We want a radio-controlled electric motor glider for club pilots who have outgrown their trainer. They throw it from the hand, climb under power, then soar with the motor off and land on mown grass or a tarmac path. Span is 1,800 mm, with separate control in roll, pitch and yaw. It has to come apart for a small car: no piece longer than 1.25 m, and one small hand tool to put it together. We'd build 6,000 a year, sold with motor, controller and servos fitted. The buyer adds a six-channel receiver (32 x 22 x 8 mm, ordinary three-pin plugs at 2.54 mm) and a three-cell 11.1 V, 2,200 mAh pack of 105 x 34 x 25 mm and 185 g. That pack must go in and out without tools.

Motor power is 220 W. Ready to fly, with pack and receiver, I want it under 1.3 kg so that anyone can throw it. It should stand a 25 m/s dive, and 5 g in a pull-out or a hard landing. If the radio link drops, the motor must stop and the controls must stay powered.

Parts and labour should stay under 85 euros, bought-in electrics included, so please be mean with tooling and hand work. We're a foam and small-plastics moulder with a modest metal shop. Two limits: our bead foam comes in one grade only, 150 g a litre, which is heavy for aircraft, and we have no glass or carbon fibre tube or lay-up.

# The design

**What the throw and the pull-out ask for**

Two loads size the airframe, save the wing's joiner and spar. At 1.3 kg and 5 g each wing half lifts 1.3 × 9.81 × 5 / 2 = 32 N, and a hard landing puts 64 N on whatever touches first. The 25 m/s dive gives a dynamic pressure of 383 Pa, which sets the hinge moments.

With a root chord of 180 mm, held nearly constant to two thirds of the half span, the wing has about 0.28 m². At 1.3 kg that is 46 N/m², so it stalls near 8 m/s at a lift coefficient of 1.1. Whether a normal throw reaches that with a margin is to be tried at full weight. The tips rise 60 mm over the outer third, for some dihedral without a kink at the root.

**Heavy foam, so hollow foam**

Foam gives the curved skins with little hand work; a built-up wooden wing would be lighter but costs hours a piece. Solid wings in our grade would weigh 0.28 m² × 12 mm mean depth × 150 g/l = 0.5 kg, while motor, controller, servos, pack and receiver already take 336 g. So the wings are hollow, with 3.8 mm skins, 4 mm ribs and a belly panel glued in. The fuselage is two shells, 5 mm thick at the pod and 3.3 mm along the boom. The boom is thin because every gram there needs more at the nose.

The large foam pockets open toward the seam or the belly, so plain two-part moulds release them. Trailing edges are 3 mm thick, because the beads fill no thinner.

**A wing that comes apart**

A one-piece wing breaks the 1.25 m limit. Two halves slide on one aluminium tube through the fuselage, 9 mm outside, 6 mm bore and 600 mm long. Lift acts about 0.385 m out from the root, so at 5 g the tube sees 32 × 0.385 = 12.3 N m. The pilot can ask for more: full up elevator at 25 m/s lifts 383 × 0.28 × 1.1 = 118 N, about 9 g, and the tube then sees 59 × 0.385 = 22.7 N m. Over a section modulus of 57.4 mm³ that is 395 MPa, against a yield of about 455 for drawn 7075-T6, with no credit for the wing's own weight. With a 1 mm wall it would reach 500 MPa, and 6061-T6 yields at about 275.

In each wing the joiner runs in a 10 x 9.2 mm spar tube of the same alloy, which carries on to 550 mm from the centre. Where the joiner ends, 300 mm out, the spar sees about 59 × 0.168 = 9.9 N m at that lift, or 356 MPa. A 500 mm joiner would leave it 426 MPa, too near the yield for so thin a wall. A beech plug in each spar keeps the joiner centred. Pockets in the fuselage sides set the incidence. One M3 screw under each root passes through a nylon tie across the fuselage into a brass insert, and holds the wing on without drilling the joiner.

**A propeller that would hit the ground**

The thrust line is 64 mm above the ground and a 10 x 6 inch propeller has a radius of 127 mm. A rigid propeller would strike on landing, and a tall undercarriage costs mass and drag. So the blades fold: the controller brakes the motor and the air lays them back along the nose, about 40 mm from the thrust line at the tips. Take-off is by hand only.

An outrunner of 1,150 rpm a volt drives the propeller directly. At 20 A it takes 222 W and gives 0.0083 N m/A × 20 = 0.17 N m. A gearbox would turn a larger propeller, but the cost aim rules it out. The controller is rated at 40 A, above the motor's 30 A peak.

Each blade pulls with an estimated 590 N at full speed, still to be tested. The milled aluminium yoke has 2 × 2.9 × 4.9 mm beside its pivot hole, so it sees 21 MPa. The blade root, in glass-filled nylon, sees about the same. These are means; the edge of a pinned hole sees about three times as much, so blades and yoke need an overspeed run before release. A slit collet and cone grip the plain 4 mm shaft.

**Tail out of the grass**

A low tailplane would sweep the grass on a boom this close to the ground. A V-tail avoids that but needs a mixing radio. The T-tail puts it 227 mm up, at the price of mass far aft, so the tailplane is only 8 mm thick and the fin is hollow. One screw and a peg fix it to a moulded saddle glued into the fin.

**Four servos with short wires**

One aileron servo in the fuselage would need a linkage that uncouples at each root. A 9 g servo in each wing needs only a plug. Rudder and elevator servos lie in the fin, since rods down the boom would be long and springy. Each gives 0.15 N m. Taking a hinge coefficient of 0.25 at 25 m/s:

- Aileron, 20° each way: needs 0.25 × 383 × 0.0123 m² × 0.037 m = 0.04 N m; has 0.15 × 22.1 / 13.5 = 0.25.
- Rudder, 25°: needs about 0.03; has 0.24.
- Elevator, 15°: needs about 0.03; has 0.39, as a 9 mm arm works a long horn.

Hinges are 0.05 mm PET film on one skin, with cloth strips in the V-groove behind it, so that neither is peeled. Servo covers are die-cut stickers, which need no mould. Both choices serve the cost aim.

**Pack, cooling and leads**

The pack lies on hook-and-loop tape under a strap, on a plywood floor, against a stop about 10 mm behind the motor. The bay is about 28 mm high at the stop, so there is room to lift the pack off its tape. Sliding it trims the balance. The canopy tips up on a plywood tongue and closes on a sprung bolt, with no tool.

Air enters by slots under the cowl, passes motor and controller, and leaves through the roof of the wheel well. Tail leads are laid in the open shell before closing. Wing leads run in a groove under the wing and plug in beneath the canopy.

**Landing gear**

A 45 mm wheel is sunk in the belly with 10 mm showing, and a skid guards the tail. Its ABS box is trapped between the shells. At 64 N each box wall sees 32 / (3 × 1.5) = 7 MPa under the pin.

**Making and mending**

At 6,000 a year foam and injection moulds should pay for themselves. Tubes are sawn from stock and the plywood is laser-cut. Wheel box, latch case, saddle, floor and leads go into the left shell, then the right closes it. The motor is screwed into the cowl on the bench and the cowl is glued on. The propeller is fitted in the shop too, as its spinner screw takes another driver. Wings and tail are finished separately, and the buyer joins them.

Tail servos come out from under stickers, and the joiner slides out. To change the motor, the cowl's contact glue must be peeled.

**Check against the brief**

- Span 1,800 mm: met.
- Longest piece 1.25 m: met; the fuselage is about 1,100 mm and a wing half 873 mm.
- One tool: met; the propeller comes fitted, and a 2 mm hex key fits the wing and tail screws.
- Under 1.3 kg: the budget is 1,120 g. The dense foam may bring it to about 1,190 g, an estimate to be weighed.
- 220 W at 11.1 V: the motor is rated for it, 222 W at 20 A. The propeller's real draw is to be measured, and its pitch cut if that is higher.
- Pack and receiver: met; the 25 mm pack has 28 mm at the stop, the 22 mm receiver a 46 mm cabin, and the pack changes without tools.
- 5 g: joiner and spar hold in bending at 1.3 kg, the joiner with 12.3 / 57.4 = 214 MPa against 455. The spar's thin wall under the joiner's end, the foam outboard of the spar, the glue joints and the belly are to be load-tested.
- 25 m/s: servo torque is ample; flutter is to be tested in flight, after boom, fin and tail fixing have borne full elevator load on the bench.
- Link loss: the receiver's failsafe and the controller cut the motor and keep the 5 V on; to be tested. The manual must ask for a receiver whose failsafe is set to motor off.
- Roll, pitch and yaw: met; ailerons, elevator and rudder have a channel each.
- Grass and tarmac landing: to be tested.
- 85 euros: not costed; parts, labour and moulds must be priced before tooling is ordered. Direct drive, stock tube, stickers and film hinges serve it.

The weak spots are my trade-offs, save the first and the last, which stay open. Full up elevator at 25 m/s could lift 118 N, about 9 g. Joiner and spar hold that in bending, but I have no sum for the spar's thin wall under the joiner's end, the foam outboard of the spar, the glue joints and the belly, and a wing that failed there could bring a broken aircraft down on someone. Before release, the whole wing must be load-tested to 118 N. A pack lighter than 185 g needs nose weight. The ailerons share a channel, so they go down as far as up and turns need rudder. There is no fuse, because one that blew in flight would take the controls with it; the battery plug is the only isolation. Nothing would break a short ahead of the controller, so I must still ask whether you agree to that.

design.py (build123d, millimetres) builds the pieces and their assembly, and ends with product, the parts list, where each made piece names the folder of its shop programs. Part 1 of 3:

FILE: design.py
"""Electric motor glider of 1800 mm span: foam airframe, T-tail, folding propeller, four servos."""
import math
from bisect import bisect
from functools import cache
from itertools import accumulate

from build123d import *

# Aircraft frame: X aft from the spinner's tip, Y to the right wing, Z up from the floor under wheel and skid.
AIR = Rot(0, 0, -90)
DRAFT = 2  # pockets in foam
PLASTIC_DRAFT, PIN_DRAFT = 1, 0.6
GLUE = 0.05  # bond line
LEAD_IN = 0.3
# Bead foam of 30 g a litre would be moulded solid; the stock foam is five times as dense, so wings and shells are hollow
SHELL_WALL, WING_WALL, RIB = 5, 3.8, 4
BOOM_WALL, FIN_WALL, BOOM_START = 3.3, 3.4, (400, 470)  # boom and fin are thinner, so that the battery alone balances the tail

# Fuselage rows: X, half width, keel, crown, height of the widest line, fullness above and below it
HULL = [(76, 26.2, 37.7, 91.5, 65, 2, 2), (120, 34, 30, 103, 63, 2.5, 2.4), (170, 39, 24, 115, 61, 2.7, 2.6),
        (230, 40, 18, 126, 60, 2.7, 2.8), (290, 39, 14, 131, 61, 2.6, 3), (350, 37, 13, 129, 62, 2.5, 3),
        (420, 34, 14, 119, 62, 2.5, 3), (500, 31, 15, 101, 56, 2.5, 3), (600, 27, 16, 84, 49, 2.5, 2.8),
        (750, 22, 17, 68, 43, 2.4, 2.6), (900, 17, 17, 61, 40, 2.4, 2.5), (990, 14, 18, 61, 40, 2.4, 2.5),
        (1062, 7.5, 21, 60, 40, 2.4, 2.5)]
HULL_SECTIONS = 32
WHEEL_LIP = [(298, 5, 18, 34, 26, 2, 2), (311, 14, 12, 34, 24, 2, 2.6), (323, 18, 10, 34, 23, 2, 3.5),
             (373, 18, 10, 34, 23, 2, 3.5), (386, 14, 12, 34, 24, 2, 2.6), (400, 5, 18, 34, 26, 2, 2)]
SKID = [(955, 3, 21, 34, 28, 2, 2), (978, 6, 10, 34, 25, 2, 2.5), (1003, 7, 0, 34, 24, 2, 2.5),
        (1014, 7, 0, 34, 24, 2, 2.5), (1029, 5.5, 9, 34, 25, 2, 2.5), (1042, 3, 23, 34, 29, 2, 2)]
CANOPY_SEAT = [(97, 102), (115, 92), (140, 83), (180, 75), (220, 73), (255, 81), (279, 102), (291, 135)]  # X, Z

# Aerofoil rows: place along the span, leading edge, trailing edge, level of the chord, thickness
WING_Z = 88
WING_ROOT = 27
WING = [(20, 298, 478, WING_Z, 20), (290, 304, 475, WING_Z, 19.2), (560, 310, 472, WING_Z, 18.4), (650, 317, 471, 92, 17),
        (720, 327, 470, 99, 15.5), (780, 343, 471, 109, 13.5), (830, 368, 476, 121, 11), (870, 406, 486, 134, 8.5),
        (890, 443, 494, 143, 7), (900, 480, 499, 148, 6)]
CAMBER = 0.27  # of the thickness
EDGE = 1.5  # half the thickness of a trailing edge: foam fills no thinner
ROOT_FAIRING = [(15, 284, 540, 82, 64), (25, 287, 524, 84, 53), (31, 290, 508, 85.5, 42), (35, 293, 498, 86.5, 33.5), (38, 295, 491, 87, 28),
                (41, 296.5, 486, 87.5, 24)]
FAIRING_TOE = 0.04  # the fairing follows the flank inward, mm a mm
WING_PLAY = 0.25  # round the root in its pocket
TAIL_Z = 227
TAIL_SETTING = 2  # nose down against the wing's chord, so that it glides with the elevator level
# The tailplane is thin, to keep the tail light in the dense foam
TAIL = [(0, 979, 1098, TAIL_Z, 8), (90, 983, 1098, TAIL_Z, 8), (150, 991, 1098, TAIL_Z, 7.5), (190, 1004, 1098, 228, 7),
        (220, 1027, 1099, 229, 6), (238, 1056, 1100, 230, 5.5), (246, 1082, 1100, 230.5, 5)]
FIN = [(44, 900, 1094, 0, 22), (60, 916, 1094, 0, 22), (72, 932, 1095, 0, 22), (90, 942, 1095, 0, 21.5),
       (150, 960, 1097, 0, 20), (TAIL_Z - 1, 984, 1100, 0, 18.5)]

HINGE_GAP, HINGE_BEVEL, END_GAP = 1, 13, 1.2
TAPE_W, TAPE_T, TAPE_R, TAPE_SINK = 12, 0.05, 1, 0.25  # thin enough to bend 25 degrees across the gap at 1.1 % strain
AILERON_X, AILERON_SPAN, AILERON_SLOPE = 437, (228, 560), 9.5
ELEVATOR_X, ELEVATOR_SPAN, ELEVATOR_SLOPE = 1068, (-180, 180), 4.5
RUDDER_FOOT, RUDDER_RAKE, RUDDER_HALF, RUDDER_SLOPE = (1052, 21), 3.5, 6.4, 7
RUDDER_H, RUDDER_CHORDS, RUDDER_DROP, RUDDER_TAPE = 196, (41, 36), 8, (4, 196)
STRIP_L, STRIP_LEG, STRIP_SINK = 160, 4, 0.75  # along the hinge, down each flank, and its fold's centre under the film
STRIPS = {"aileron": (312, 476), "elevator": (-90, 90), "rudder": (92,)}  # their middles, along the hinge
AILERON_THROW, ELEVATOR_THROW, RUDDER_THROW = 20, 15, 25  # each way

# Horns: place along the hinge, depth of the backplate's seat under the hinge, foam between the two seats
AILERON_HORN, ELEVATOR_HORN, RUDDER_HORN = (345, 3.6, 6), (15.5, 1.4, 3.4), (34, 3.4, 6)
HORN_BASE, HORN_BASE_X, HORN_BASE_T = (18, 13), 14, 1.5
HORN_T, HORN_EYE, HORN_EYE_D, HORN_TIP_R = 1.6, 12.5, 2.25, 2.5
LONG_HORN_EYE = 18.5  # the elevator's
HORN_SCREWS = [(9, 3.6), (19, -3.6)]
BACKPLATE_T, BACKPLATE_BOSS_D, TAPPING_D, TAPPING_PILOT = 1.6, 4.6, 2.2, 1.62
CLEVIS_L, CLEVIS_D, CLEVIS_W, CLEVIS_H, CLEVIS_GAP, CLEVIS_THROAT = 21, 4, 4.4, 4.4, 2, 13
# The clevis is moulded with one cheek sprung open; that cheek's pin snaps through the other and is prised out again for trimming
CLEVIS_PIN_D, CLEVIS_NECK_D, CLEVIS_HOLE, CLEVIS_BEAD, CLEVIS_OPEN = 2, 1.8, 1.9, 0.6, 17
KEEPER_X, KEEPER_L, KEEPER_WALL = 4, 4, 0.9  # a tight ring of silicone tube close to the pin keeps it shut
WIRE_D, WIRE_L, WIRE_THREAD, WIRE_THREAD_L, WIRE_START = 1.4, 46, 1.6, 8, 14
STOPPER_D, STOPPER_H, STOPPER_HOLE_Z, STOPPER_STUD_D = 5, 6, 2, 2

# 9 g servo; z = 0 is the underside of its ears
SERVO_L, SERVO_W, SERVO_UP, SERVO_DOWN, SERVO_AXIS = 22.8, 12.2, 6.8, 15.9, 6.1
SERVO_EARS, SERVO_EAR_T, SERVO_HOLES = 32.3, 2.5, 27.8
SERVO_COLLAR_D, SERVO_COLLAR_H, SERVO_SPLINE_D, SERVO_SPLINE_H = 11.6, 4, 4.8, 3
SERVO_MID, SERVO_LEAD_Z = SERVO_AXIS - SERVO_L / 2, 4 - SERVO_DOWN
ARM_TOP, ARM_T, ARM_R, SHORT_ARM_R, ARM_TIP_R = 15, 1.5, 13.5, 9, 2.5
ARM_PLAY, ARM_CLEAR = 0.1, 1
SERVO_TRAVEL = 45  # each way at full stick
ROD_Z = ARM_TOP + ARM_PLAY + STOPPER_HOLE_Z
# Servo axes: ahead of the hinge, and under the hinged skin. The rudder's arm stands out of the fin's foot.
AILERON_SERVO, RUDDER_SERVO = (54, 5), (55, 8.2)
ELEVATOR_ROD_L, ELEVATOR_ROD_SLOPE, ELEVATOR_SERVO_Y = 55, 5, 2  # its servo leans in the top of the fin
WIRE_TROUGH = (-28, 20, 4.5)  # in the fin's skin: from, to, width
# Each tail servo lies under a sticker on the right, beside the socket of its extension lead. Places are in the servo's x and z
FIN_COVER, FIN_COVER_AT, FIN_COVER_SEATS = (44, 42), (-3.5, -10.6), {"elevator": 8.2, "rudder": 8.7}
PLUG_BAY, TAIL_PLUG_AT = [(-21, -28), (15, -28), (15, -9), (0, -9), (0, -14), (-21, -14)], (-7, -22)
SERVO_TORQUE, SERVO_SPEED = 0.15, 500

# Wing joint
SPAR_X, SPAR_Z = 362, WING_Z + 5
JOINER_D, JOINER_BORE, JOINER_L, JOINER_CHAMFER = 9, 6, 600, 0.5  # full up elevator at 25 m/s bends it with 22.7 N m
SLEEVE_D, SLEEVE_BORE, SLEEVE_L, SPAR_END = 10, 9.2, 2 * WING_ROOT - 1, 550
SPAR_PLUG_Y, SPAR_PLUG_L = JOINER_L / 2 + 0.4, 20  # a plug in each spar keeps the joiner centred
# The belly panel closes the wing's hollow: its edges as shares of the chord, its ends, the ledge it is glued to
PANEL_CHORD, PANEL_SPAN, PANEL_LEDGE, WING_RIBS = (0.07, 0.735), (31, 800), 3.5, (170, 450, 560, 680)
SPAR_BAND = (360, 367)  # a shallow band under the spar
RETAINER_W, RETAINER_L, RETAINER_DEEP, RETAINER_SCREW_Y = 12.6, 18, 9.2, 40
RETAINER_LIP, RETAINER_SOLID = 2, 4  # the spar ends on the lip; solid foot on either side of the insert
TIE_W, TIE_T, TIE_HOLE = 9, 2.5, 3.2  # a strap across the fuselage, to which both wings are screwed
TIE_L, TIE_TOP = 2 * RETAINER_SCREW_Y + TIE_W, SPAR_Z - RETAINER_DEEP - 0.03
SPAR_L = SPAR_END - WING_ROOT - RETAINER_LIP
CHANNEL_X, CHANNEL_W, CHANNEL_DEEP = 374, 5, 3.2
COVER_T, COVER_R, COVER_SLOPE, COVER_Z = 0.3, 1.5, 1.8, WING_Z - 4.1
COVER_LEG_W, COVER_PAD, COVER_END = 11.6, (40, 31), 339
FILLER_MARKS, MARK_D, MARK_DEEP = [(392, 112), (394, 397)], 19, 0.4

# Nose; u runs forward along the thrust line from the firewall
FIREWALL, DOWN_THRUST, PROP_ANGLE = (40.5, 0, 64), 2, 20
COWL_L, COWL_R, COWL_WALL, FIREWALL_T = 39.5, (20, 24.2, 27), 1.6, 3
SPIGOT_L, SPIGOT_R, TUNNEL_R = 11, (23.7, 25.2), 19.5
MOTOR_HOLES = [(8, 0), (-8, 0), (0, 9.5), (0, -9.5)]  # standard 16 x 19 motor cross, M3
FIREWALL_BORE, VENT_D, VENT_R, MOTOR_SCREW_SEAT = 7, 5.5, 13.5, (6.2, 0.6)
SCALLOP_D, COLLAR_H = 8, 1.5  # collars round the vents enter the motor's scallops, and centre and clock it
# Cooling air enters by a scoop under the chin: its radius, its axis under the thrust line, its lip behind the firewall
SCOOP_R, SCOOP_DROP, SCOOP_LIP, SCOOP_SLOTS = 19.2, 9.5, 16, (3, 9.2, 11)  # slots: count, width, pitch
# A hook on the right keeps the motor's leads off the bell: its face from the axis, its half width, from and to behind the firewall
GUARD_X, GUARD_HALF, GUARD_U, MOTOR_LEAD_X, MOTOR_LEAD_D = 16.1, 5, (11, 35), 19.2, 2.4
MOTOR_D, MOTOR_L, MOTOR_BASE_T, MOTOR_TUBE_D = 30, 30, 4, 11
STATOR_D, STATOR_L, STATOR_Z, SHAFT_D, SHAFT_OUT = 24, 15, -16, 4, 15
BEARING_D, BEARING_W, BEARING_Z = 9, 4, (-5, -24)  # 684
SPINNER_GAP, YOKE_U = 1.5, 9
SPINNER = [(18.2, YOKE_U), (14.6, 20), (10, 31), (6.6, 37.6), (4.2, 40.5)]  # radius, u
SPINNER_WALL, SPINNER_BOSS_D, SPINNER_SEAT_U = 1.6, 8.4, 28
COLLET_D, COLLET_HEAD_D, COLLET_END, COLLET_THREAD_U = 6, 8.4, 26, 15.5  # M6
COLLET_BORE = SHAFT_D  # H7: it slides onto the motor's h6 shaft by hand, and the cone shuts its jaws
COLLET_BORE_L, COLLET_SLIT, COLLET_SLIT_L, COLLET_TAP, COLLET_TAP_DRILL = 12, 0.6, 11.5, (2.5, 7.5), (2.05, 9.5)
CONE_D, CONE_MOUTH_D, CONE_SPIGOT_D = 12, 6.4, 10  # the spigot bears on the yoke, through the plastic base
CONE_L = YOKE_U - SPINNER_WALL - SPINNER_GAP
COLLET_SHANK_R, COLLET_TAPER_END = COLLET_D / 2 - 0.015, SPINNER_GAP + CONE_L - 0.6
YOKE_W, YOKE_T, PIVOT_R, PIVOT_D, PIVOT_HOLE, FORK_GAP = 12, 8, 23.5, 3, 3.1, 6.2  # a blade pulls with 590 N
PIVOT_U = YOKE_U + YOKE_T / 2
PIVOT_L, PIVOT_SHANK = 18, 11  # the blade turns on the plain shank; four threads stand out of the lock nut
ROOT_W, ROOT_R, ROOT_EYE_D, ROOT_PLAY = 6, 4, 3.2, 0.1
SHANK_END = (14, 0.2)  # the root tapers into the blade and ends here: from the pivot, and toward the thrust
FORK_FLOOR = PIVOT_R - ROOT_R - ROOT_PLAY
BLADE_FOLD = 81  # until it lies on the nose
# 10 x 6 blade: radius, chord, thickness, pitch angle
BLADE = [(26, 5.4, 4.2, 0), (31, 6.5, 4.2, 14), (38, 13, 3.8, 29), (50, 21, 3.2, 26), (65, 24, 2.8, 20), (85, 21, 2.3, 16),
         (105, 15, 1.8, 13), (120, 9, 1.4, 11), (127, 4, 1.1, 11)]

# Rooms in each shell: depth from the seam, outline in X and Z
CABIN_HALF, LIP_X, LIP_Z = 23, 118, 87.5  # the canopy's tongue under this lip leaves a bay 32 high, for packs of up to 2600 mAh
CABIN = [(104, 46), (104, LIP_Z), (LIP_X, LIP_Z), (LIP_X, 108), (318, 108), (318, 26), (240, 28), (170, 33), (130, 40)]
ROOMS = [(CABIN_HALF, CABIN), (CABIN_HALF, [(308, 47), (308, 106), (350, 106), (420, 101), (462, 88), (462, 47)])]
# Bays that reach the shell's wall, between shelf, bulkheads and beds: X from and to, Z from and to
BAYS = [(81, 131, 10, 82), (120, 318, 10, 46), (128, 290, 51.4, 108), (280, 462, 56, 76), (379, 462, 22, 60), (327, 369, 28, 44),
        (466, 600, 22, 110), (604, 750, 22, 110), (754, 915, 22, 110), (919, 977, 22, 110), (965, 1044, 22, 48)]
DECK_BAY = (340, 440, 90, 135)  # over the wing, as wide as the cabin
FIN_BAY = [(920, 46), (977, 46), (980, 111), (1028, 109), (1027, 52), (1046, 52), (1051, 151), (998, 146), (991, 215), (960, 215)]  # round the servos' beds
PEGS, PEG_D, PEG_H, PEG_BOSS_D = [(326, 114), (458, 99), (602, 76), (752, 60), (917, 54), (984, 150)], 5.5, 3.5, 12
# The tail's extension leads are laid in this way before the shells are closed
LEAD_WAY, LEAD_WAY_W, LEAD_WAY_DEEP = [(455, 40), (1035, 40), (1046, 164), (1034, 162.5)], 7, 3.5
ROOT_HOLE = (10, 5)  # passes a servo plug
BOOM_TUBE, BOOM_TUBE_D, BOOM_TUBE_Z = (390, 980), (4, 3.4), 22.7
AERIAL_X, AERIAL_Z, AERIAL_D = 449, (96, 126), (4, 2)

# Canopy and its latch
CANOPY_PLAY = 0.1
CANOPY_ROOM = (146, 270)
CANOPY_PLUG_Z, CANOPY_ARCH_HALF = 83, 19.3  # the plug's foot, and the arch in it over battery and strap
CANOPY_PIVOT, CANOPY_SWING = (LIP_X, 0, 135), 13
PLY = 2
TONGUE, TONGUE_X = (30, 20), 108
CATCH_X, CATCH_L, CATCH_W, CATCH_FLANGE, CATCH_WALL, CATCH_PLAY = 276, 7.5, 9, 14, 1.6, 0.4
CATCH_RAMP, CATCH_LAND = 20, 0.6  # from the vertical, on catch and bolt
CATCH_H = CATCH_LAND + (CATCH_L - CATCH_WALL) / math.tan(math.radians(CATCH_RAMP))
LATCH_X, LATCH_Z, LATCH_L, LATCH_H, LATCH_WALL = 291, 120.8, 41, 8.7, 1.3
LATCH_SILL = 5  # the case's floor runs on under the bolt's nose
LID, LID_T = (44, 15), 1.5
BOLT_W, BOLT_NOSE, BOLT_NOSE_H, BOLT_L, BOLT_TRAVEL, SLIDE_PLAY = 4, 10, 4, 25, 5, 0.2
KNOB_X, KNOB_L, KNOB_H = 20, 4, 4
SPRING_D, SPRING_WIRE, SPRING_COILS, SPRING_FREE = 4, 0.4, 12, 19
SPRING_FITTED = LATCH_L - LATCH_WALL - BOLT_L
BOLT_Z = LATCH_Z + LATCH_WALL

# Wheel
WHEEL_X, WHEEL_D, TYRE_W = 348, 45, 15
HUB_D, HUB_W, HUB_BOSS_D, HUB_L, HUB_WALL, HUB_SPOKES = 22, 13, 6.4, 17, 1.4, 6
AXLE_D, AXLE_L, AXLE_BORE = 3, 24, (3.3, 32)  # a punch drives it out through both shells
WELL, WELL_Z, WELL_H, WELL_WALL = (48, 18), 10.5, 38, 1.5
WELL_VENT, WELL_VENT_PITCH = (9, 13), 13  # the cooling air leaves through the wheel well

# Tailplane fixing
TAIL_SCREW_X, TAIL_PEG_X, TAIL_PEG_D, TAIL_BOSS_D = 1012, 1034, 4, 7  # peg
TAIL_PLATE, TAIL_PLATE_X, TAIL_PLATE_T, TAIL_PLATE_TOP = (44, 14), 1019, 1.5, TAIL_Z + 4.2
# The saddle is an I-beam with cross ribs; the foam of both shells reaches in between its flanges
SADDLE, SADDLE_X, SADDLE_TOP, SADDLE_H, SADDLE_WALL = (48, 14), (TAIL_SCREW_X + TAIL_PEG_X) / 2, TAIL_Z - 3.4, 12, 1.2
SADDLE_FOOT_W = 10
INSERT_D, INSERT_L = 4, 4  # M3 heat-set insert
TAIL_ROD_X, TAIL_ROD_D, TAIL_ROD_L, TAIL_ROD_Z = 1023, (3, 2.4), 340, TAIL_Z - 1.7

# Cabin floor and electrics
FLOOR_X, FLOOR_HALF, FLOOR_Z = (81, 332), 28, 50
FLOOR_NOSE, FLOOR_NOSE_HALF = 133, 18  # narrower ahead of here, so that air passes on both sides
FLOOR_TOP = FLOOR_Z + PLY
FLOOR_VENTS, FLOOR_VENT_X = 4, 256
STOP_X, STOP_W, STOP_TOP, STOP_TAB = 84, 22, 88, 12  # a post between floor and crown keeps the battery off the motor
PAD, PAD_X = (120, 25, 1.5), 152  # hook-and-loop tape under the battery
BATTERY = (105, 34, 25)  # three cells, 2200 mAh; at the stop it balances the aircraft at a third of the mean chord, and it moves aft to trim
BATTERY_X, BATTERY_Z = STOP_X + PLY + BATTERY[0] / 2, FLOOR_TOP + PAD[2]
STRAP_W, STRAP_T, STRAP_X = 20, 1.2, 150
ESC, ESC_AT = (55, 25, 10), (188, 25.5)  # on edge beside the battery, in the cooling air
RECEIVER, RECEIVER_X, PIN_PITCH, PIN_D, PIN_L = (32, 22, 8), 314, 2.54, 0.7, 6  # 2.54 mm servo header
CHANNELS = {"aileron": -1.5, "elevator": -0.5, "throttle": 0.5, "rudder": 1.5}  # places on the header
HEADER_X, HEADER_PITCH = 6 - RECEIVER[0] / 2, 1.25 * PIN_PITCH
PLUG = (7.8, 2.5, 14)
XT60, XT60_AT, XT60_PITCH = (16, 15.5, 8), (262, 0, 66), 7.2
BULLET_D, BULLET_L, BULLET_AHEAD, LEAD_PITCH = 4.6, 22, 55, 5.2  # in the open cabin
SOCKET_L, SOCKET_WALL, CORE_D, CORE_PITCH = 10, 0.9, 1, 1.1
Y_PLUG_AT = (262, 17.5, FLOOR_TOP + PLUG[1] / 2 + SOCKET_WALL)  # the wings are plugged in under the canopy


# ---------------------------------------------------------------- sections and skins

def row_at(rows, x):
    """The row at x, on curves that pass through the given rows and never overshoot them."""
    steps = [b[0] - a[0] for a, b in zip(rows, rows[1:])]
    rates = [[(v - u) / h for u, v in zip(a, b)] for a, b, h in zip(rows, rows[1:], steps)]
    inner = ([2 * p * q / (p + q) if p * q > 0 else 0 for p, q in zip(a, b)] for a, b in zip(rates, rates[1:]))
    slopes = [rates[0], *inner, rates[-1]]
    k = min(max(bisect([r[0] for r in rows], x) - 1, 0), len(steps) - 1)
    t, h = (x - rows[k][0]) / steps[k], steps[k]
    return [(1 + 2 * t) * (1 - t) ** 2 * a + t * (1 - t) ** 2 * h * p + t * t * (3 - 2 * t) * b + t * t * (t - 1) * h * q
            for a, b, p, q in zip(rows[k], rows[k + 1], slopes[k], slopes[k + 1])]


def even_rows(rows, count):
    """Rows at even steps along the outline: a loft through uneven sections bulges."""
    fine = [row_at(rows, rows[0][0] + (rows[-1][0] - rows[0][0]) * k / 2000) for k in range(2001)]
    run = [0, *accumulate(math.hypot(b[0] - a[0], 1.5 * (b[1] - a[1])) for a, b in zip(fine, fine[1:]))]
    return [fine[bisect(run, run[-1] * k / (count - 1)) - 1] for k in range(count - 1)] + [fine[-1]]


def hull_section(row):
    """A full oval across X: one curve over the crown, one under the keel."""
    x, half, keel, crown, mid, *powers = row
    edges = []
    for reach, power in zip((crown - mid, keel - mid), powers):
        turns = [k * math.pi / 400 for k in range(1, 400)]
        arch = [Vector(x, math.copysign(half * abs(math.cos(t)) ** (2 / power), math.cos(t)), mid + reach * math.sin(t) ** (2 / power)) for t in turns]
        fine = [Vector(x, half, mid), *arch, Vector(x, -half, mid)]
        run = [0, *accumulate((b - a).length for a, b in zip(fine, fine[1:]))]
        spots = [(bisect(run, s := run[-1] * k / 11) - 1, s) for k in range(1, 11)]
        points = [fine[i] + (fine[i + 1] - fine[i]) * ((s - run[i]) / (run[i + 1] - run[i])) for i, s in spots]
        ways = [Vector(0, 0, math.copysign(run[-1] / 11, way * reach)) for way in (1, -1)]
        edges.append(Edge.make_spline([fine[0], *points, fine[-1]], ways, parameters=list(range(12)), scale=False))
    return Wire(edges)


def pod(rows, count):
    return Solid.make_loft([hull_section(row) for row in even_rows(rows, count)])


def foil_point(row, share, side, camber=0, edge=EDGE):
    """Chordwise place and height of the upper (side 1) or lower (-1) skin: NACA four-digit, with a blunt trailing edge."""
    _, nose, tail, level, thick = row
    half = 5 * thick * (0.2969 * share**0.5 - 0.126 * share - 0.3516 * share**2 + 0.2843 * share**3 - 0.1036 * share**4)
    mean = camber * thick * (1 - ((share - 0.4) / (0.4 if share < 0.4 else 0.6)) ** 2)
    return nose + share * (tail - nose), level + mean + side * (half + edge * (share + share**5) / 2)


def skin_height(rows, x, y, side, camber=0):
    row = row_at(rows, abs(y))
    return foil_point(row, (x - row[1]) / (row[2] - row[1]), side, camber)[1]


def foil_section(row, place, camber=0, edge=EDGE):
    """place turns (span, chord, height) into a point."""
    points = [place(row[0], *foil_point(row, (k / 10) ** 2, 1 if k > 0 else -1, camber, edge)) for k in range(-10, 11)]
    return Wire([Edge.make_spline(points, parameters=list(range(21))), Edge.make_line(points[-1], points[0])])


def level_wing(span, chord, height):
    return chord, span, height


@cache
def hull_skin():
    return pod(HULL, HULL_SECTIONS)


@cache
def hull_inside():
    """The wall thins from pod to boom."""
    rows = even_rows(HULL, HULL_SECTIONS)
    walls = [SHELL_WALL + (BOOM_WALL - SHELL_WALL) * min(max((row[0] - BOOM_START[0]) / (BOOM_START[1] - BOOM_START[0]), 0), 1) for row in rows]
    return Solid.make_loft([hull_section((x, half - w, keel + w, crown - w, *rest)) for (x, half, keel, crown, *rest), w in zip(rows, walls)])


@cache
def wing_skin():
    return Solid.make_loft([foil_section(row, level_wing, CAMBER) for row in even_rows(WING, 28)])


@cache
def tail_skin():
    half = even_rows(TAIL, 12)
    return Solid.make_loft([foil_section(row, level_wing) for row in [(-y, *rest) for y, *rest in half[:0:-1]] + half])


def fin_skin(wall=0):
    """The fin's outside, or with a wall its inside."""
    rows = [(z, nose + 2 * wall, tail - 5.5 * wall, level, thick - 2 * wall) for z, nose, tail, level, thick in even_rows(FIN, 16)]
    return Solid.make_loft([foil_section(row, lambda z, x, y: (x, y, z), edge=EDGE - wall / 3) for row in rows])


def fairing_skin():
    toed_in = lambda y, x, z: (x, y - FAIRING_TOE * (x - WING[0][1]), z)
    return Solid.make_loft([foil_section(row, toed_in, CAMBER * WING[0][4] / row[4], 2 * EDGE) for row in even_rows(ROOT_FAIRING, 9)])


# ---------------------------------------------------------------- frames

SIDE = Plane.XZ  # sketches in X and Z; a negative amount goes to the right
NOSE = Plane(FIREWALL, (0, 1, 0), Vector(-1, 0, 0).rotate(Axis.Y, -DOWN_THRUST)).location
MOTOR = NOSE * Pos(0, 0, -FIREWALL_T)
HUB = NOSE * Rot(0, 0, PROP_ANGLE)
PIVOTS = [HUB * Rot(0, 0, turn) * Pos(PIVOT_R, 0, PIVOT_U) for turn in (0, 180)]
AXLE = Pos(WHEEL_X, 0, WHEEL_D / 2) * Rot(-90, 0, 0)
LATCH = Pos(LATCH_X, 0, LATCH_Z)
COVER = Pos(CHANNEL_X, 0, COVER_Z) * Rot(0, -COVER_SLOPE, 0)
SADDLE_AT = Pos(SADDLE_X, 0, SADDLE_TOP)


# A hinge's frame has X aft, Y along the hinge and Z out of the skin that carries the film.
def aileron_hinge(side):
    inner, outer = (Vector(AILERON_X, side * y, skin_height(WING, AILERON_X, y, 1, CAMBER) - TAPE_SINK) for y in AILERON_SPAN)
    origin = inner - (outer - inner) * (AILERON_SPAN[0] / (AILERON_SPAN[1] - AILERON_SPAN[0]))
    return Plane(origin, (1, 0, 0), Vector(side, 0, 0).cross(outer - inner)).location


ELEVATOR_HINGE = Pos(ELEVATOR_X, 0, skin_height(TAIL, ELEVATOR_X, 0, 1) - TAPE_SINK)
TAIL_SET = ELEVATOR_HINGE * Rot(0, -TAIL_SETTING, 0) * ELEVATOR_HINGE.inverse()  # the tailplane is made level, and the fin's seat tilts it
RUDDER_HINGE = Pos(RUDDER_FOOT[0], TAPE_SINK - RUDDER_HALF, RUDDER_FOOT[1]) * Rot(0, RUDDER_RAKE, 0) * Rot(90, 0, 0)


def direction(frame, *local):
    return (frame * Pos(*local)).position - frame.position


class Linkage:
    """Where servo, arm, stopper, wire, clevis and horn of one control surface lie."""

    def __init__(self, hinge, horn, output, shaft, arm, radius=ARM_R, eye=HORN_EYE):
        """output, shaft and arm: the point on the servo's axis level with the wire, and two directions, in the hinge's frame.
        The horn is turned to point at the stopper."""
        along, seat, grip = horn
        post = Vector(output) + Vector(arm) * radius
        self.hinge, self.grip, self.radius = hinge, grip, radius
        self.pivot, self.hinge_axis = (hinge * Pos(0, along, 0)).position, direction(hinge, 0, 1, 0)
        self.horn = hinge * Pos(0, along, -seat - grip) * Rot(0, 0, math.degrees(math.atan2(along - post.Y, -post.X))) * Rot(180, 0, 0)
        self.backplate = self.horn * Pos(0, 0, -grip)
        self.screws = [self.horn * Pos(x, y, HORN_BASE_T) for x, y in HORN_SCREWS]
        self.eye = (self.horn * Pos(0, 0, eye)).position
        self.shaft, self.pin_axis = direction(hinge, *shaft), direction(self.horn, 0, -1, 0)
        self.arm = Plane((hinge * Pos(*output)).position - self.shaft * ROD_Z, direction(hinge, *arm), self.shaft).location
        self.post = (hinge * Pos(post)).position
        self.ahead = (self.post - self.eye).normalized()
        self.servo = self.arm * Rot(0, 0, math.copysign(90, direction(self.arm, 0, 1, 0).dot(self.ahead)))
        self.stopper = Plane(self.post - self.shaft * STOPPER_HOLE_Z, self.ahead, self.shaft).location
        self.stopper_screw = self.stopper * Pos(0, 0, STOPPER_HOLE_Z + WIRE_D / 2 + 3)
        self.stopper_nut = self.stopper * Pos(0, 0, -ARM_T - 2 * ARM_PLAY) * Rot(180, 0, 0)
        self.clevis = Plane(self.eye, self.ahead, self.ahead.cross(self.pin_axis)).location
        self.wire = self.clevis * Pos(WIRE_START, 0, 0)


def aileron_linkage(side):
    along, ahead, under = side * AILERON_HORN[0], *AILERON_SERVO
    return Linkage(aileron_hinge(side), (along, *AILERON_HORN[1:]), (-ahead, along, -under), (0, side, 0), (0, 0, -1))


def elevator_linkage(hinge):
    """A short arm and a long horn turn the servo's whole travel into the elevator's small throw."""
    lean = lambda *vector: Vector(vector).rotate(Axis.Y, -ELEVATOR_ROD_SLOPE)
    output = lean(-ELEVATOR_ROD_L, ELEVATOR_SERVO_Y, 0) - (0, 0, sum(ELEVATOR_HORN[1:]) + LONG_HORN_EYE)
    return Linkage(hinge, ELEVATOR_HORN, output, lean(0, 0, 1), (0, 1, 0), SHORT_ARM_R, LONG_HORN_EYE)


RIGHT, LEFT = aileron_linkage(1), aileron_linkage(-1)
RUDDER = Linkage(RUDDER_HINGE, RUDDER_HORN, (-RUDDER_SERVO[0], RUDDER_HORN[0], -RUDDER_SERVO[1]), (0, -1, 0), (0, 0, -1))
ELEVATOR, LEVEL_ELEVATOR = elevator_linkage(TAIL_SET * ELEVATOR_HINGE), elevator_linkage(ELEVATOR_HINGE)
LINKAGES = {"right aileron": RIGHT, "left aileron": LEFT, "elevator": ELEVATOR, "rudder": RUDDER}


def in_fin(link, x, z, y):
    """A frame over a tail servo's x and z, at y from the seam; it looks to the right."""
    point = (link.servo * Pos(x, 0, z)).position
    return Plane((point.X, y, point.Z), direction(link.servo, 1, 0, 0), (0, 1, 0))


FIN_COVERS = [in_fin(LINKAGES[name], *FIN_COVER_AT, seat) for name, seat in FIN_COVER_SEATS.items()]
TAIL_PLUGS = [in_fin(link, *TAIL_PLUG_AT, PLUG[1] / 2 + SOCKET_WALL + GLUE).location * Rot(0, 90, 0) * Rot(0, 0, 90) for link in (ELEVATOR, RUDDER)]
FOOT = (Align.CENTER, Align.CENTER, Align.MIN)
HEAD = (Align.CENTER, Align.CENTER, Align.MAX)


# ---------------------------------------------------------------- features that several pieces share

def room(plane, outline, depth, radius=0, draft=DRAFT):
    """A pocket with draft, from its outline at the mouth; a negative depth goes against the plane's normal."""
    way = math.copysign(1, depth)
    corners = [(x, way * y) for x, y in outline]
    clockwise = sum(a[0] * b[1] - a[1] * b[0] for a, b in zip(corners, corners[1:] + corners[:1])) < 0
    with BuildPart() as tool:
        with BuildSketch(Plane(plane.origin, plane.x_dir, plane.z_dir * way)) as mouth:
            Polygon(*(corners[::-1] if clockwise else corners), align=None)
            if radius:
                fillet(mouth.vertices(), radius)
        extrude(amount=abs(depth), taper=draft)
    return tool.part


def core_pin(d, length):
    """The hole that a mould's pin leaves: d across at z = 0, widening with its draft."""
    with BuildPart() as hole:
        Cone(d / 2, d / 2 + length * math.tan(math.radians(PIN_DRAFT)), length, align=FOOT)
    return hole.part


def frame(x0, x1, y0, y1):
    return [(x0, y0), (x1, y0), (x1, y1), (x0, y1)]


def behind_hinge(hinge, span, moving):
    """All that lies aft of the moving (or the fixed) flank of a hinge's V-groove."""
    way = 1 if moving else -1
    lip, deep = way * HINGE_GAP / 2, 20
    ends = [span[0] + END_GAP * moving, span[1] - END_GAP * moving]
    flank = [(lip, 8), (lip, 0), (lip + way * deep * math.tan(math.radians(HINGE_BEVEL)), -deep)]
    return room(Plane(hinge * Pos(0, ends[0], 0) * Rot(90, 0, 0)), [*flank, (70, -deep), (70, 8)], ends[0] - ends[1], draft=0)


def tape_frame(hinge, span, slope):
    return hinge * Pos(0, sum(span) / 2, 0) * Rot(0, slope, 0)


def tape_length(span):
    return span[1] - span[0] - 4 * END_GAP


def tape_seat(hinge, span, slope):
    half = tape_length(span) / 2 + 0.2
    return room(Plane(tape_frame(hinge, span, slope)), frame(-TAPE_W / 2 - 0.2, TAPE_W / 2 + 0.2, -half, half), 3, draft=0)


def horn_seats(link):
    """Flats for horn and backplate, and the holes for the backplate's bosses."""
    with BuildPart() as seats:
        for plane, depth, ahead in ((Plane(link.horn), 5, 7), (Plane(link.backplate), -5, 0)):  # the horn's is open to the groove
            with BuildSketch(plane):
                with Locations((HORN_BASE_X - ahead / 2, 0)):
                    RectangleRounded(HORN_BASE[0] + 0.6 + ahead, HORN_BASE[1] + 0.6, 2)
            extrude(amount=depth)
        with BuildSketch(Plane(link.horn)):
            with Locations(*HORN_SCREWS):
                Circle(BACKPLATE_BOSS_D / 2 + 0.2)
        extrude(amount=-link.grip)
    return seats.part


def servo_outline(play):
    """A servo on its side, in its own x and z: case, ears and head."""
    rear, front = SERVO_MID - SERVO_L / 2 - play, SERVO_AXIS + play
    ear, low, high = SERVO_EARS / 2 + play, -play, SERVO_EAR_T + play
    bottom, top, head = -SERVO_DOWN - play, SERVO_UP + play, ARM_TOP + 1.2 + play
    return [(rear, bottom), (front, bottom), (front, low), (SERVO_MID + ear, low), (SERVO_MID + ear, high), (front + 2, high), (front + 2, head),
            (-10.5, head), (-10.5, top), (rear, top), (rear, high), (SERVO_MID - ear, high), (SERVO_MID - ear, low), (rear, low)]


def beside_servo(link, way, outline, start, end, radius=0):
    """A pocket with an outline in the servo's x and z, sunk along way from start before its middle plane to end beyond it."""
    sign = math.copysign(1, direction(link.servo, 0, -1, 0).dot(Vector(way)))
    return room(Plane(link.servo * Rot(90, 0, 0)).offset(-sign * start), outline, sign * (start + end), radius)


def servo_pocket(link, way, start, end=SERVO_W / 2 + GLUE):
    return beside_servo(link, way, servo_outline(0.15 + (start + end) * math.tan(math.radians(DRAFT))), start, end)


def arm_sweep(link):
    """What arm, stopper and nut need over the servo's travel, in the servo's x and z."""
    half = link.radius * math.sin(math.radians(SERVO_TRAVEL)) + ARM_TIP_R + ARM_CLEAR
    return frame(-half, half, SERVO_UP + SERVO_COLLAR_H - 0.2, ARM_TOP + STOPPER_H + ARM_CLEAR + 0.3)


# ---------------------------------------------------------------- fuselage

def canopy_space(play=0):
    with BuildPart() as space:
        with BuildSketch(SIDE):
            seat = [(x - play, z + play) for x, z in CANOPY_SEAT]
            with BuildLine():
                Spline(*seat)
                Polyline(seat[-1], (seat[-1][0], 150), (seat[0][0], 150), seat[0])
            make_face()
        extrude(amount=60, both=True)
    return space.part


def well_body(grow, sink=0):
    """The wheel well's inside, grown by a wall."""
    x, y = WELL[0] / 2 + grow, WELL[1] / 2 + grow
    return room(Plane.XY.offset(-sink), frame(-x, x, -y, y), WELL_H - WELL_WALL + grow + sink, 1.2 + grow, PLASTIC_DRAFT)


@cache
def shell_rooms():
    """All that is hollowed out of the right shell from its seam."""
    seam = SIDE.offset(0.5)
    tools = [room(seam, outline, -depth - 0.5, 3) for depth, outline in ROOMS]
    with BuildPart() as bosses:  # left standing round the pegs
        with BuildSketch(seam):
            with Locations(*PEGS):
                Circle(PEG_BOSS_D / 2)
        extrude(amount=-CABIN_HALF - 2, taper=-DRAFT)
    with BuildPart() as bays:
        for bay in BAYS:
            add(room(seam, frame(*bay), -45, 3, DRAFT / 2))
        add(room(seam, frame(*DECK_BAY), 0.5 - CABIN_HALF, 3))
        add(bosses.part, mode=Mode.SUBTRACT)
        add(hull_inside(), mode=Mode.INTERSECT)
    with BuildPart() as fin:
        add(room(seam, FIN_BAY, -12, 2))
        add(bosses.part, mode=Mode.SUBTRACT)
        add(fin_skin(FIN_WALL), mode=Mode.INTERSECT)
    with BuildPart() as tunnel:
        with Locations(NOSE * Pos(0, 0, -COWL_L + SPIGOT_L + 2)):
            Cylinder(TUNNEL_R, 40, align=HEAD)
        half = 1.5 * MOTOR_LEAD_D + 0.8  # the motor's leads lie side by side in a groove
        add(room(Plane(NOSE * Rot(0, 90, 0)), frame(COWL_L - SPIGOT_L - 1, COWL_L + 8, -half - 0.7, half + 0.7), MOTOR_LEAD_X + MOTOR_LEAD_D / 2 + 0.3))
    with BuildPart() as grooves:
        with BuildSketch(SIDE):
            with BuildLine():
                FilletPolyline(*LEAD_WAY, radius=LEAD_WAY_W)
            trace(line_width=LEAD_WAY_W)
            tail = (TAIL_PLUGS[1] * Pos(0, 0, -SOCKET_L)).position
            with Locations((tail.X, tail.Z - 0.7)):  # the rudder's branch
                Rectangle(LEAD_WAY[1][0] - tail.X, LEAD_WAY_W + 1, align=(Align.MIN, Align.CENTER))
        extrude(amount=LEAD_WAY_DEEP, both=True)
        with Locations(Pos(sum(BOOM_TUBE) / 2, 0, BOOM_TUBE_Z) * Rot(0, 90, 0) * Rot(0, 0, -90)):
            Cylinder(BOOM_TUBE_D[0] / 2 + GLUE, BOOM_TUBE[1] - BOOM_TUBE[0] + 1)
        with Locations(Pos(AERIAL_X, 0, AERIAL_Z[0] - 5) * Rot(0, 0, -90)):
            Cylinder(AERIAL_D[0] / 2 + GLUE, AERIAL_Z[1] - AERIAL_Z[0], align=FOOT)
    lid_z = LATCH_Z + LATCH_H
    floor = (FLOOR_Z - GLUE, FLOOR_TOP + GLUE)
    seats = [(frame(FLOOR_NOSE - 0.3, FLOOR_X[1] + 0.3, *floor), FLOOR_HALF + GLUE), (frame(FLOOR_X[0] - 0.3, FLOOR_NOSE, *floor), FLOOR_NOSE_HALF + GLUE),
             (frame(STOP_X - GLUE, STOP_X + PLY + GLUE, FLOOR_TOP, STOP_TOP + 0.2), STOP_W / 2 + 0.2),
             (frame(LATCH_X - 8, LATCH_X + LATCH_L + 0.3, LATCH_Z - GLUE, lid_z + 5), BOLT_W / 2 + SLIDE_PLAY + LATCH_WALL + 0.2),
             (frame(LATCH_X - 8, LATCH_X + LID[0] + 0.2, lid_z - GLUE, lid_z + 6), LID[1] / 2 + 0.2)]
    tools += [room(seam, outline, -depth - 0.5, draft=0) for outline, depth in seats]
    with BuildPart() as wheel:
        with Locations((WHEEL_X, 0, WELL_Z - 4)):
            add(well_body(WELL_WALL + 0.15))
        with Locations((WHEEL_X, 0, WELL_Z)):
            add(well_body(WELL_WALL + GLUE))
        with Locations(AXLE * Pos(0, 0, AXLE_BORE[1]) * Rot(180, 0, 0)):
            add(core_pin(*AXLE_BORE))
    return [*tools, bays.part, fin.part, tunnel.part, grooves.part, wheel.part, TAIL_SET * SADDLE_AT * saddle_body(GLUE)]


def tail_servo_pockets(side):
    """Blind in the left shell; right through the right one, with a window for each arm and a bay for each plug."""
    links, way, start = (RUDDER, ELEVATOR), (0, side, 0), 1.5 + side * ELEVATOR_SERVO_Y
    if side < 0:
        return [servo_pocket(link, way, 1) for link in links]
    windows = [beside_servo(link, way, outline, start, SERVO_W) for link in links for outline in (arm_sweep(link), PLUG_BAY)]
    return [servo_pocket(link, way, start, SERVO_W) for link in links] + windows


def wire_troughs():
    """At the ends of its travel an arm draws its wire into the fin's skin."""
    aft, fore, width = WIRE_TROUGH
    outline = frame(aft, fore, ROD_Z - width / 2, ROD_Z + width / 2)
    floor = lambda link: link.radius * math.cos(math.radians(SERVO_TRAVEL)) - WIRE_D / 2 - ARM_CLEAR
    return [beside_servo(link, (0, -1, 0), outline, SERVO_W, -floor(link), 1.5) for link in (RUDDER, ELEVATOR)]


def fin_cover_outline(grow=0):
    x, y = (size / 2 + grow for size in FIN_COVER)
    return frame(-x, x, -y, y)


def fin_cover_seats():
    return [room(plane, fin_cover_outline(1.1), 5, COVER_R, 0) for plane in FIN_COVERS]


def rudder_bay():
    return behind_hinge(RUDDER_HINGE, (-30, RUDDER_H + 30), False)


def wing_socket():
    rows = [row_at(WING, y) for y in (WING_ROOT, WING_ROOT + 20)]
    grown = [(y, nose - play, tail + play, level, thick + 2 * play) for (y, nose, tail, level, thick), play in zip(rows, (WING_PLAY, 2 * WING_PLAY))]
    return Solid.make_loft([foil_section(row, level_wing, CAMBER * rows[0][4] / row[4], EDGE + WING_PLAY) for row in grown], ruled=True)


def nose_trim():
    """What is taken off the nose before the cowl's spigot is added."""
    with BuildPart() as trim:
        with BuildSketch(Plane(NOSE * Rot(0, 0, 180) * Rot(90, 0, 0))):
            Polygon((0, -COWL_L), (40, -COWL_L), (40, 0), (0, 0), align=None)
        revolve(axis=Axis(NOSE.position, direction(NOSE, 0, 0, 1)))
    return trim.part


def scoop_radius(behind):
    """The scoop's outside, so far behind the firewall."""
    return SCOOP_R + (behind - SCOOP_LIP) * math.tan(math.radians(PIN_DRAFT))


def scoop_tail():
    """Runs the scoop out into the belly."""
    with BuildPart() as tail:
        with Locations(Pos(0, SCOOP_DROP, 0) * Rot(0, 0, -90)):
            Cylinder(scoop_radius(COWL_L), SPIGOT_L, align=HEAD)
    return tail.part


@cache
def shell_blank():
    """What both shells share, on the right side."""
    with BuildPart() as shell:
        add(hull_skin())
        add(nose_trim(), mode=Mode.SUBTRACT)
        with Locations(NOSE * Pos(0, 0, -COWL_L) * Rot(0, 0, 180)):
            Cone(SPIGOT_R[1], SPIGOT_R[0], SPIGOT_L, align=FOOT)
        add(NOSE * Pos(0, 0, -COWL_L) * scoop_tail())
        add(fin_skin())
        add(pod(WHEEL_LIP, 12))
        add(pod(SKID, 20))
        split(bisect_by=SIDE, keep=Keep.BOTTOM)
        add(fairing_skin())
        add(wing_socket(), mode=Mode.SUBTRACT)
        add(canopy_space(), mode=Mode.SUBTRACT)
        extrude(TAIL_SET * Face(foil_section((-1, *TAIL[0][1:]), level_wing)), 20, (0, 1, 0), mode=Mode.SUBTRACT)  # the tailplane's seat
        for tool in shell_rooms():
            add(tool, mode=Mode.SUBTRACT)
        with BuildSketch(SIDE):  # joiner sleeve and aileron lead
            with Locations((SPAR_X, SPAR_Z)):
                Circle(SLEEVE_D / 2 + GLUE)
            with Locations((CHANNEL_X + 1, COVER_Z + CHANNEL_DEEP / 2 + 0.4)):
                SlotOverall(*ROOT_HOLE)
        extrude(amount=-WING_ROOT - 0.5, mode=Mode.SUBTRACT)
        half, under = TIE_W / 2 + GLUE, TIE_TOP - TIE_T - GLUE  # the tie's slot, and a notch for its screw's head
        add(room(SIDE, frame(SPAR_X - half, SPAR_X + half, under, TIE_TOP + GLUE), -TIE_L / 2, draft=0), mode=Mode.SUBTRACT)
        add(room(SIDE.offset(-TIE_L / 2), frame(SPAR_X - half + 0.3, SPAR_X + half - 0.3, under - 4, under + 1), TIE_W - 1), mode=Mode.SUBTRACT)
    return shell.part


def pegs(play=0):
    """Pegs of the right shell; with play, their sockets in the left."""
    with BuildPart() as cones:
        with BuildSketch(SIDE):
            with Locations(*PEGS):
                Circle(PEG_D / 2 + play)
        extrude(amount=PEG_H + 4 * play, taper=3 * DRAFT)
    return cones.part


@cache
def make_right_shell():
    with BuildPart() as shell:
        add(shell_blank())
        for tool in (rudder_bay(), *tail_servo_pockets(1), *wire_troughs(), *fin_cover_seats()):
            add(tool, mode=Mode.SUBTRACT)
        add(pegs())
    return shell.part


@cache
def make_left_shell():
    with BuildPart() as shell:
        mirror(shell_blank(), about=SIDE)
        for tool in (rudder_bay(), tape_seat(RUDDER_HINGE, RUDDER_TAPE, RUDDER_SLOPE), *tail_servo_pockets(-1), pegs(0.1)):
            add(tool, mode=Mode.SUBTRACT)
    return shell.part


def canopy_hollows():
    """The room and the arch over the battery, and the notch for catch and bolt."""
    top, below = BOLT_Z + BOLT_NOSE_H + 0.5, Plane.XY.offset(CANOPY_PLUG_Z)
    with BuildPart() as hollow:
        add(room(Plane.XY.offset(68), frame(*CANOPY_ROOM, -50, 50), 70))
        add(hull_inside(), mode=Mode.INTERSECT)
    over_battery = room(below.offset(-4), frame(LIP_X, CANOPY_ROOM[0] + 4, -CANOPY_ARCH_HALF, CANOPY_ARCH_HALF), LIP_Z - CANOPY_PLUG_Z + 4)
    notch = room(below, frame(CATCH_X - GLUE, LATCH_X + 5, -CATCH_FLANGE / 2 - GLUE, CATCH_FLANGE / 2 + GLUE), top - CANOPY_PLUG_Z, draft=0)
    return [hollow.part, over_battery, notch]


@cache
def make_canopy():
    with BuildPart() as canopy:
        add(hull_skin())
        add(canopy_space(CANOPY_PLAY), mode=Mode.INTERSECT)
        half = CABIN_HALF - 0.3  # a plug centres it in the cabin and carries the tongue
        add(room(Plane.XY.offset(CANOPY_PLUG_Z + 11), frame(LIP_X + 1.2, LIP_X + 26, -half, half), -11, 4))
        for tool in canopy_hollows():
            add(tool, mode=Mode.SUBTRACT)
    return canopy.part


def make_canopy_tongue():
    with BuildPart() as tongue:
        with BuildSketch():
            RectangleRounded(*TONGUE, 4)
        extrude(amount=PLY)
    return tongue.part


def catch_hollow():
    """Cored out from the front, behind its ramp."""
    slope, half = math.tan(math.radians(CATCH_RAMP)), CATCH_W / 2 - CATCH_WALL
    deep = CATCH_L - CATCH_WALL - 0.4
    with BuildPart() as hollow:
        add(room(SIDE.offset(-half), [(-1, -CATCH_WALL), (deep, -CATCH_WALL), (-1, -CATCH_WALL - (deep + 1) / slope)], 2 * half, draft=0))
        add(room(Plane.YZ, frame(-half, half, 2 - CATCH_H, -CATCH_WALL - 0.1), CATCH_L, draft=PLASTIC_DRAFT), mode=Mode.INTERSECT)
    return hollow.part


def make_canopy_catch():
    """x runs aft from its glued face; the bolt lies on z = 0, between two cheeks. Its long ramp starts well ahead of the bolt."""
    top, gap = BOLT_NOSE_H + CATCH_PLAY, BOLT_W / 2 + 0.8
    with BuildPart() as catch:
        with BuildSketch(SIDE):
            Polygon((0, -CATCH_H), (CATCH_WALL, -CATCH_H), (CATCH_L, -CATCH_LAND), (CATCH_L, top), (0, top), align=None)
        extrude(amount=CATCH_FLANGE / 2, both=True)
        add(room(Plane.YZ, frame(-CATCH_W / 2, CATCH_W / 2, -CATCH_H - 1, top - 0.1), CATCH_L + 1, draft=PLASTIC_DRAFT), mode=Mode.INTERSECT)
        add(room(Plane.YZ.offset(CATCH_L), frame(-gap, gap, 0, top + 1), CATCH_WALL - CATCH_L, draft=0.7), mode=Mode.SUBTRACT)
        with BuildSketch(Plane.YZ):
            with Locations((0, (top - CATCH_H) / 2)):
                RectangleRounded(CATCH_FLANGE, top + CATCH_H, 1)
        extrude(amount=CATCH_WALL)
        add(catch_hollow(), mode=Mode.SUBTRACT)
    return catch.part


def latch_channel():
    half = BOLT_W / 2 + SLIDE_PLAY + 0.1
    return room(Plane.XY.offset(LATCH_H), frame(-LATCH_SILL - 3, LATCH_L - LATCH_WALL + 0.1, -half, half), LATCH_WALL - LATCH_H, draft=0.7)


def make_latch_case():
    half = BOLT_W / 2 + SLIDE_PLAY + LATCH_WALL + 0.1
    with BuildPart() as case:
        add(room(Plane.XY.offset(LATCH_H), frame(0, LATCH_L, -half, half), -LATCH_H, 0.6, 0.7))
        add(latch_channel(), mode=Mode.SUBTRACT)
        with BuildSketch():
            RectangleRounded(2 * LATCH_SILL, BOLT_W + SLIDE_PLAY, 0.6)
        extrude(amount=LATCH_WALL)
    return case.part


def make_latch_lid():
    with BuildPart() as lid:
        with BuildSketch():
            with Locations((LID[0] / 2, 0)):
                RectangleRounded(*LID, 2)
            with Locations((KNOB_X + (KNOB_L + BOLT_TRAVEL) / 2, 0)):  # the slot's ends stop the bolt
                Rectangle(KNOB_L + BOLT_TRAVEL, BOLT_W + 2 * SLIDE_PLAY, mode=Mode.SUBTRACT)
        extrude(amount=LID_T)
        chamfer(lid.faces().sort_by(Axis.Z)[-1].outer_wire().edges(), 0.5)
    return lid.part

def make_latch_bolt():
    high = LATCH_H - LATCH_WALL - SLIDE_PLAY
    knob = high + SLIDE_PLAY + LID_T + KNOB_H
    ramp = (BOLT_NOSE_H - CATCH_LAND) * math.tan(math.radians(CATCH_RAMP))
    with BuildPart() as bolt:
        with BuildSketch(SIDE) as flank:  # the canopy's catch pushes it back by its ramp
            Polygon((-BOLT_NOSE, 0), (BOLT_L, 0), (BOLT_L, high), (KNOB_X + KNOB_L, high), (KNOB_X + KNOB_L, knob), (KNOB_X, knob), (KNOB_X, high),
                    (1, high), (1, BOLT_NOSE_H), (ramp - BOLT_NOSE, BOLT_NOSE_H), (-BOLT_NOSE, CATCH_LAND), align=None)
            fillet(flank.vertices().group_by(Axis.Y)[-1], 1.5)
        extrude(amount=BOLT_W / 2, both=True)
        with BuildSketch(SIDE):  # cored out
            with Locations(((BOLT_L + 1) / 2, high / 2)):
                SlotOverall(BOLT_L - 5, high - 3.4)
        extrude(amount=BOLT_W, both=True, mode=Mode.SUBTRACT)
    return bolt.part


def tube(outside, bore, length):
    with BuildPart() as piece:
        with BuildSketch():
            Circle(outside / 2)
            if bore:
                Circle(bore / 2, mode=Mode.SUBTRACT)
        extrude(amount=length)
    return piece.part


def make_latch_spring():
    return tube(SPRING_D, SPRING_D - 2 * SPRING_WIRE, SPRING_FITTED)


def make_boom_tube():
    return tube(*BOOM_TUBE_D, BOOM_TUBE[1] - BOOM_TUBE[0])


def make_aerial_tube():
    return tube(*AERIAL_D, AERIAL_Z[1] - AERIAL_Z[0])


def make_joiner_sleeve():
    return tube(SLEEVE_D, SLEEVE_BORE, SLEEVE_L)


def make_wing_tie():
    """z = 0 is its top, on which the retainers slide in."""
    with BuildPart() as tie:
        with BuildSketch():
            SlotOverall(TIE_L, TIE_W, rotation=90)
            with GridLocations(0, 2 * RETAINER_SCREW_Y, 1, 2):
                Circle(TIE_HOLE / 2, mode=Mode.SUBTRACT)
        extrude(amount=-TIE_T)
        chamfer(tie.faces().sort_by(Axis.Z)[-1].outer_wire().edges(), 2 * LEAD_IN)
    return tie.part


def make_cabin_floor():
    with BuildPart() as floor:
        with BuildSketch():
            for start, half in ((FLOOR_X[0], FLOOR_NOSE_HALF), (FLOOR_NOSE, FLOOR_HALF)):
                with Locations(((start + FLOOR_X[1]) / 2, 0)):
                    RectangleRounded(FLOOR_X[1] - start, 2 * half, 2)
            with Locations((STRAP_X, 0)):
                with GridLocations(0, BATTERY[1] + STRAP_T, 1, 2):
                    SlotOverall(STRAP_W + 4, 2.6, mode=Mode.SUBTRACT)
            with Locations((STOP_X + PLY / 2, 0)):
                Rectangle(PLY + 0.15, STOP_TAB + 0.2, mode=Mode.SUBTRACT)
            with Locations((FLOOR_VENT_X, 0)):  # cooling air
                with GridLocations(18, 0, FLOOR_VENTS, 1):
                    SlotOverall(24, 11, rotation=90, mode=Mode.SUBTRACT)
        extrude(amount=PLY)
    return floor.part


def make_battery_stop():
    """y = 0 is the shoulder that stands on the floor."""
    with BuildPart() as stop:
        with BuildSketch() as outline:
            Rectangle(STOP_W, STOP_TOP - FLOOR_TOP, align=(Align.CENTER, Align.MIN))
            fillet(outline.vertices().group_by(Axis.Y)[-1], 2)
            Rectangle(STOP_TAB, PLY, align=(Align.CENTER, Align.MAX))
        extrude(amount=PLY)
    return stop.part


# ---------------------------------------------------------------- wheel

def make_wheel_well():
    with BuildPart() as well:
        add(well_body(WELL_WALL))
        add(well_body(0), mode=Mode.SUBTRACT)
        with BuildSketch(Plane.XY.offset(WELL_H)):
            with GridLocations(WELL_VENT_PITCH, 0, 3, 1):
                RectangleRounded(*WELL_VENT, 1.5)
        extrude(amount=-WELL_WALL, mode=Mode.SUBTRACT)
        with Locations(Pos(0, 0, WHEEL_D / 2 - WELL_Z) * Rot(90, 0, 0)):
            Cylinder(AXLE_D / 2, AXLE_L, mode=Mode.SUBTRACT)
    return well.part


def make_wheel_hub():
    with BuildPart() as hub:
        with BuildSketch():
            Circle(HUB_D / 2)
        extrude(amount=HUB_W / 2, taper=PIN_DRAFT)
        with BuildSketch(Plane.XY.offset(HUB_W / 2)):  # pockets between the spokes
            Circle(HUB_D / 2 - HUB_WALL)
            Circle(HUB_BOSS_D / 2, mode=Mode.SUBTRACT)
            with PolarLocations(HUB_D / 4, HUB_SPOKES):
                Rectangle(HUB_D / 2, 1, mode=Mode.SUBTRACT)
        extrude(amount=(HUB_WALL - HUB_W) / 2, taper=PLASTIC_DRAFT, mode=Mode.SUBTRACT)
        with Locations((0, 0, HUB_W / 2)):
            Cone(HUB_BOSS_D / 2 - 0.2, HUB_BOSS_D / 2 - 0.5, (HUB_L - HUB_W) / 2, align=FOOT)
        add(core_pin(AXLE_D + 0.15, HUB_L / 2), mode=Mode.SUBTRACT)
        mirror(about=Plane.XY)
    return hub.part


def make_tyre():
    with BuildPart() as tyre:
        with BuildSketch(SIDE) as section:
            with Locations(((HUB_D + WHEEL_D) / 4, 0)):
                Rectangle((WHEEL_D - HUB_D) / 2, TYRE_W)
            fillet(section.vertices().group_by(Axis.X)[-1], 6)
            fillet(section.vertices().group_by(Axis.X)[0], 1.5)
        revolve(axis=Axis.Z)
    return tyre.part


# ---------------------------------------------------------------- wings

def cover_outline(grow=0):
    """One sticker covers the lead's channel and the servo; x = 0 is the channel."""
    front, pad = -COVER_LEG_W / 2 - grow, COVER_END - COVER_PAD[1] - grow
    return [(front, WING_ROOT + 1 - grow), (-front, WING_ROOT + 1 - grow), (-front, pad), (front + COVER_PAD[0] + 2 * grow, pad),
            (front + COVER_PAD[0] + 2 * grow, COVER_END + grow), (front, COVER_END + grow)]


def arch(width, deep, y0, y1):
    """A groove from the lower skin with a round top about the spar."""
    with BuildPart() as groove:
        with BuildSketch(SIDE.offset(-y0)):
            with Locations((SPAR_X, SPAR_Z)):
                Circle(width / 2)
                Rectangle(width, deep, align=(Align.CENTER, Align.MAX))
        extrude(amount=y0 - y1)
    return groove.part


def wing_layer(span, inset, side, offset):
    """What lies under the upper (side 1) or lower skin moved up by offset, within the belly panel's edges less inset."""
    wires = []
    for k in range(17):
        row = row_at(WING, span[0] + (span[1] - span[0]) * k / 16)
        first, last = PANEL_CHORD[0] + inset / (row[2] - row[1]), PANEL_CHORD[1] - inset / (row[2] - row[1])
        line = [foil_point(row, first + (last - first) * (i / 6) ** 1.4, side, CAMBER) for i in range(7)]
        top = [Vector(x, row[0], z + offset) for x, z in line]
        corners = [top[-1], Vector(top[-1].X + 0.3, row[0], row[3] - 9), Vector(top[0].X - 0.3, row[0], row[3] - 9), top[0]]
        wires.append(Wire([Edge.make_spline(top, parameters=list(range(7))), *(Edge.make_line(a, b) for a, b in zip(corners, corners[1:]))]))
    return Solid.make_loft(wires)


def servo_island(grow):
    """Solid foam round the lead's channel and the servo, which the belly panel leaves free."""
    x0, x1, (y0, y1) = CHANNEL_X - COVER_LEG_W / 2 - grow, CHANNEL_X + COVER_LEG_W / 2 + grow, (COVER_END - COVER_PAD[1] - grow, COVER_END + 15 + grow)
    x2 = x0 + COVER_PAD[0] + 2 * grow
    return room(Plane.XY.offset(WING_Z - 12), [(x0, 0), (x1, 0), (x1, y0), (x2, y0), (x2, y1), (x0, y1)], 32, draft=0)


def filler_marks():
    """Left in the lower skin by the mould's filling guns."""
    with BuildPart() as marks:
        for x, y in FILLER_MARKS:
            with Locations(Pos(x, y, skin_height(WING, x, y, -1, CAMBER) + MARK_DEEP) * Rot(0, -COVER_SLOPE, 0)):
                Cylinder(MARK_D / 2, 3, align=HEAD)
    return marks.part


def retainer_seat():
    return arch(RETAINER_W + 2 * GLUE, 12, WING_ROOT - 2, WING_ROOT + RETAINER_L + 0.1)
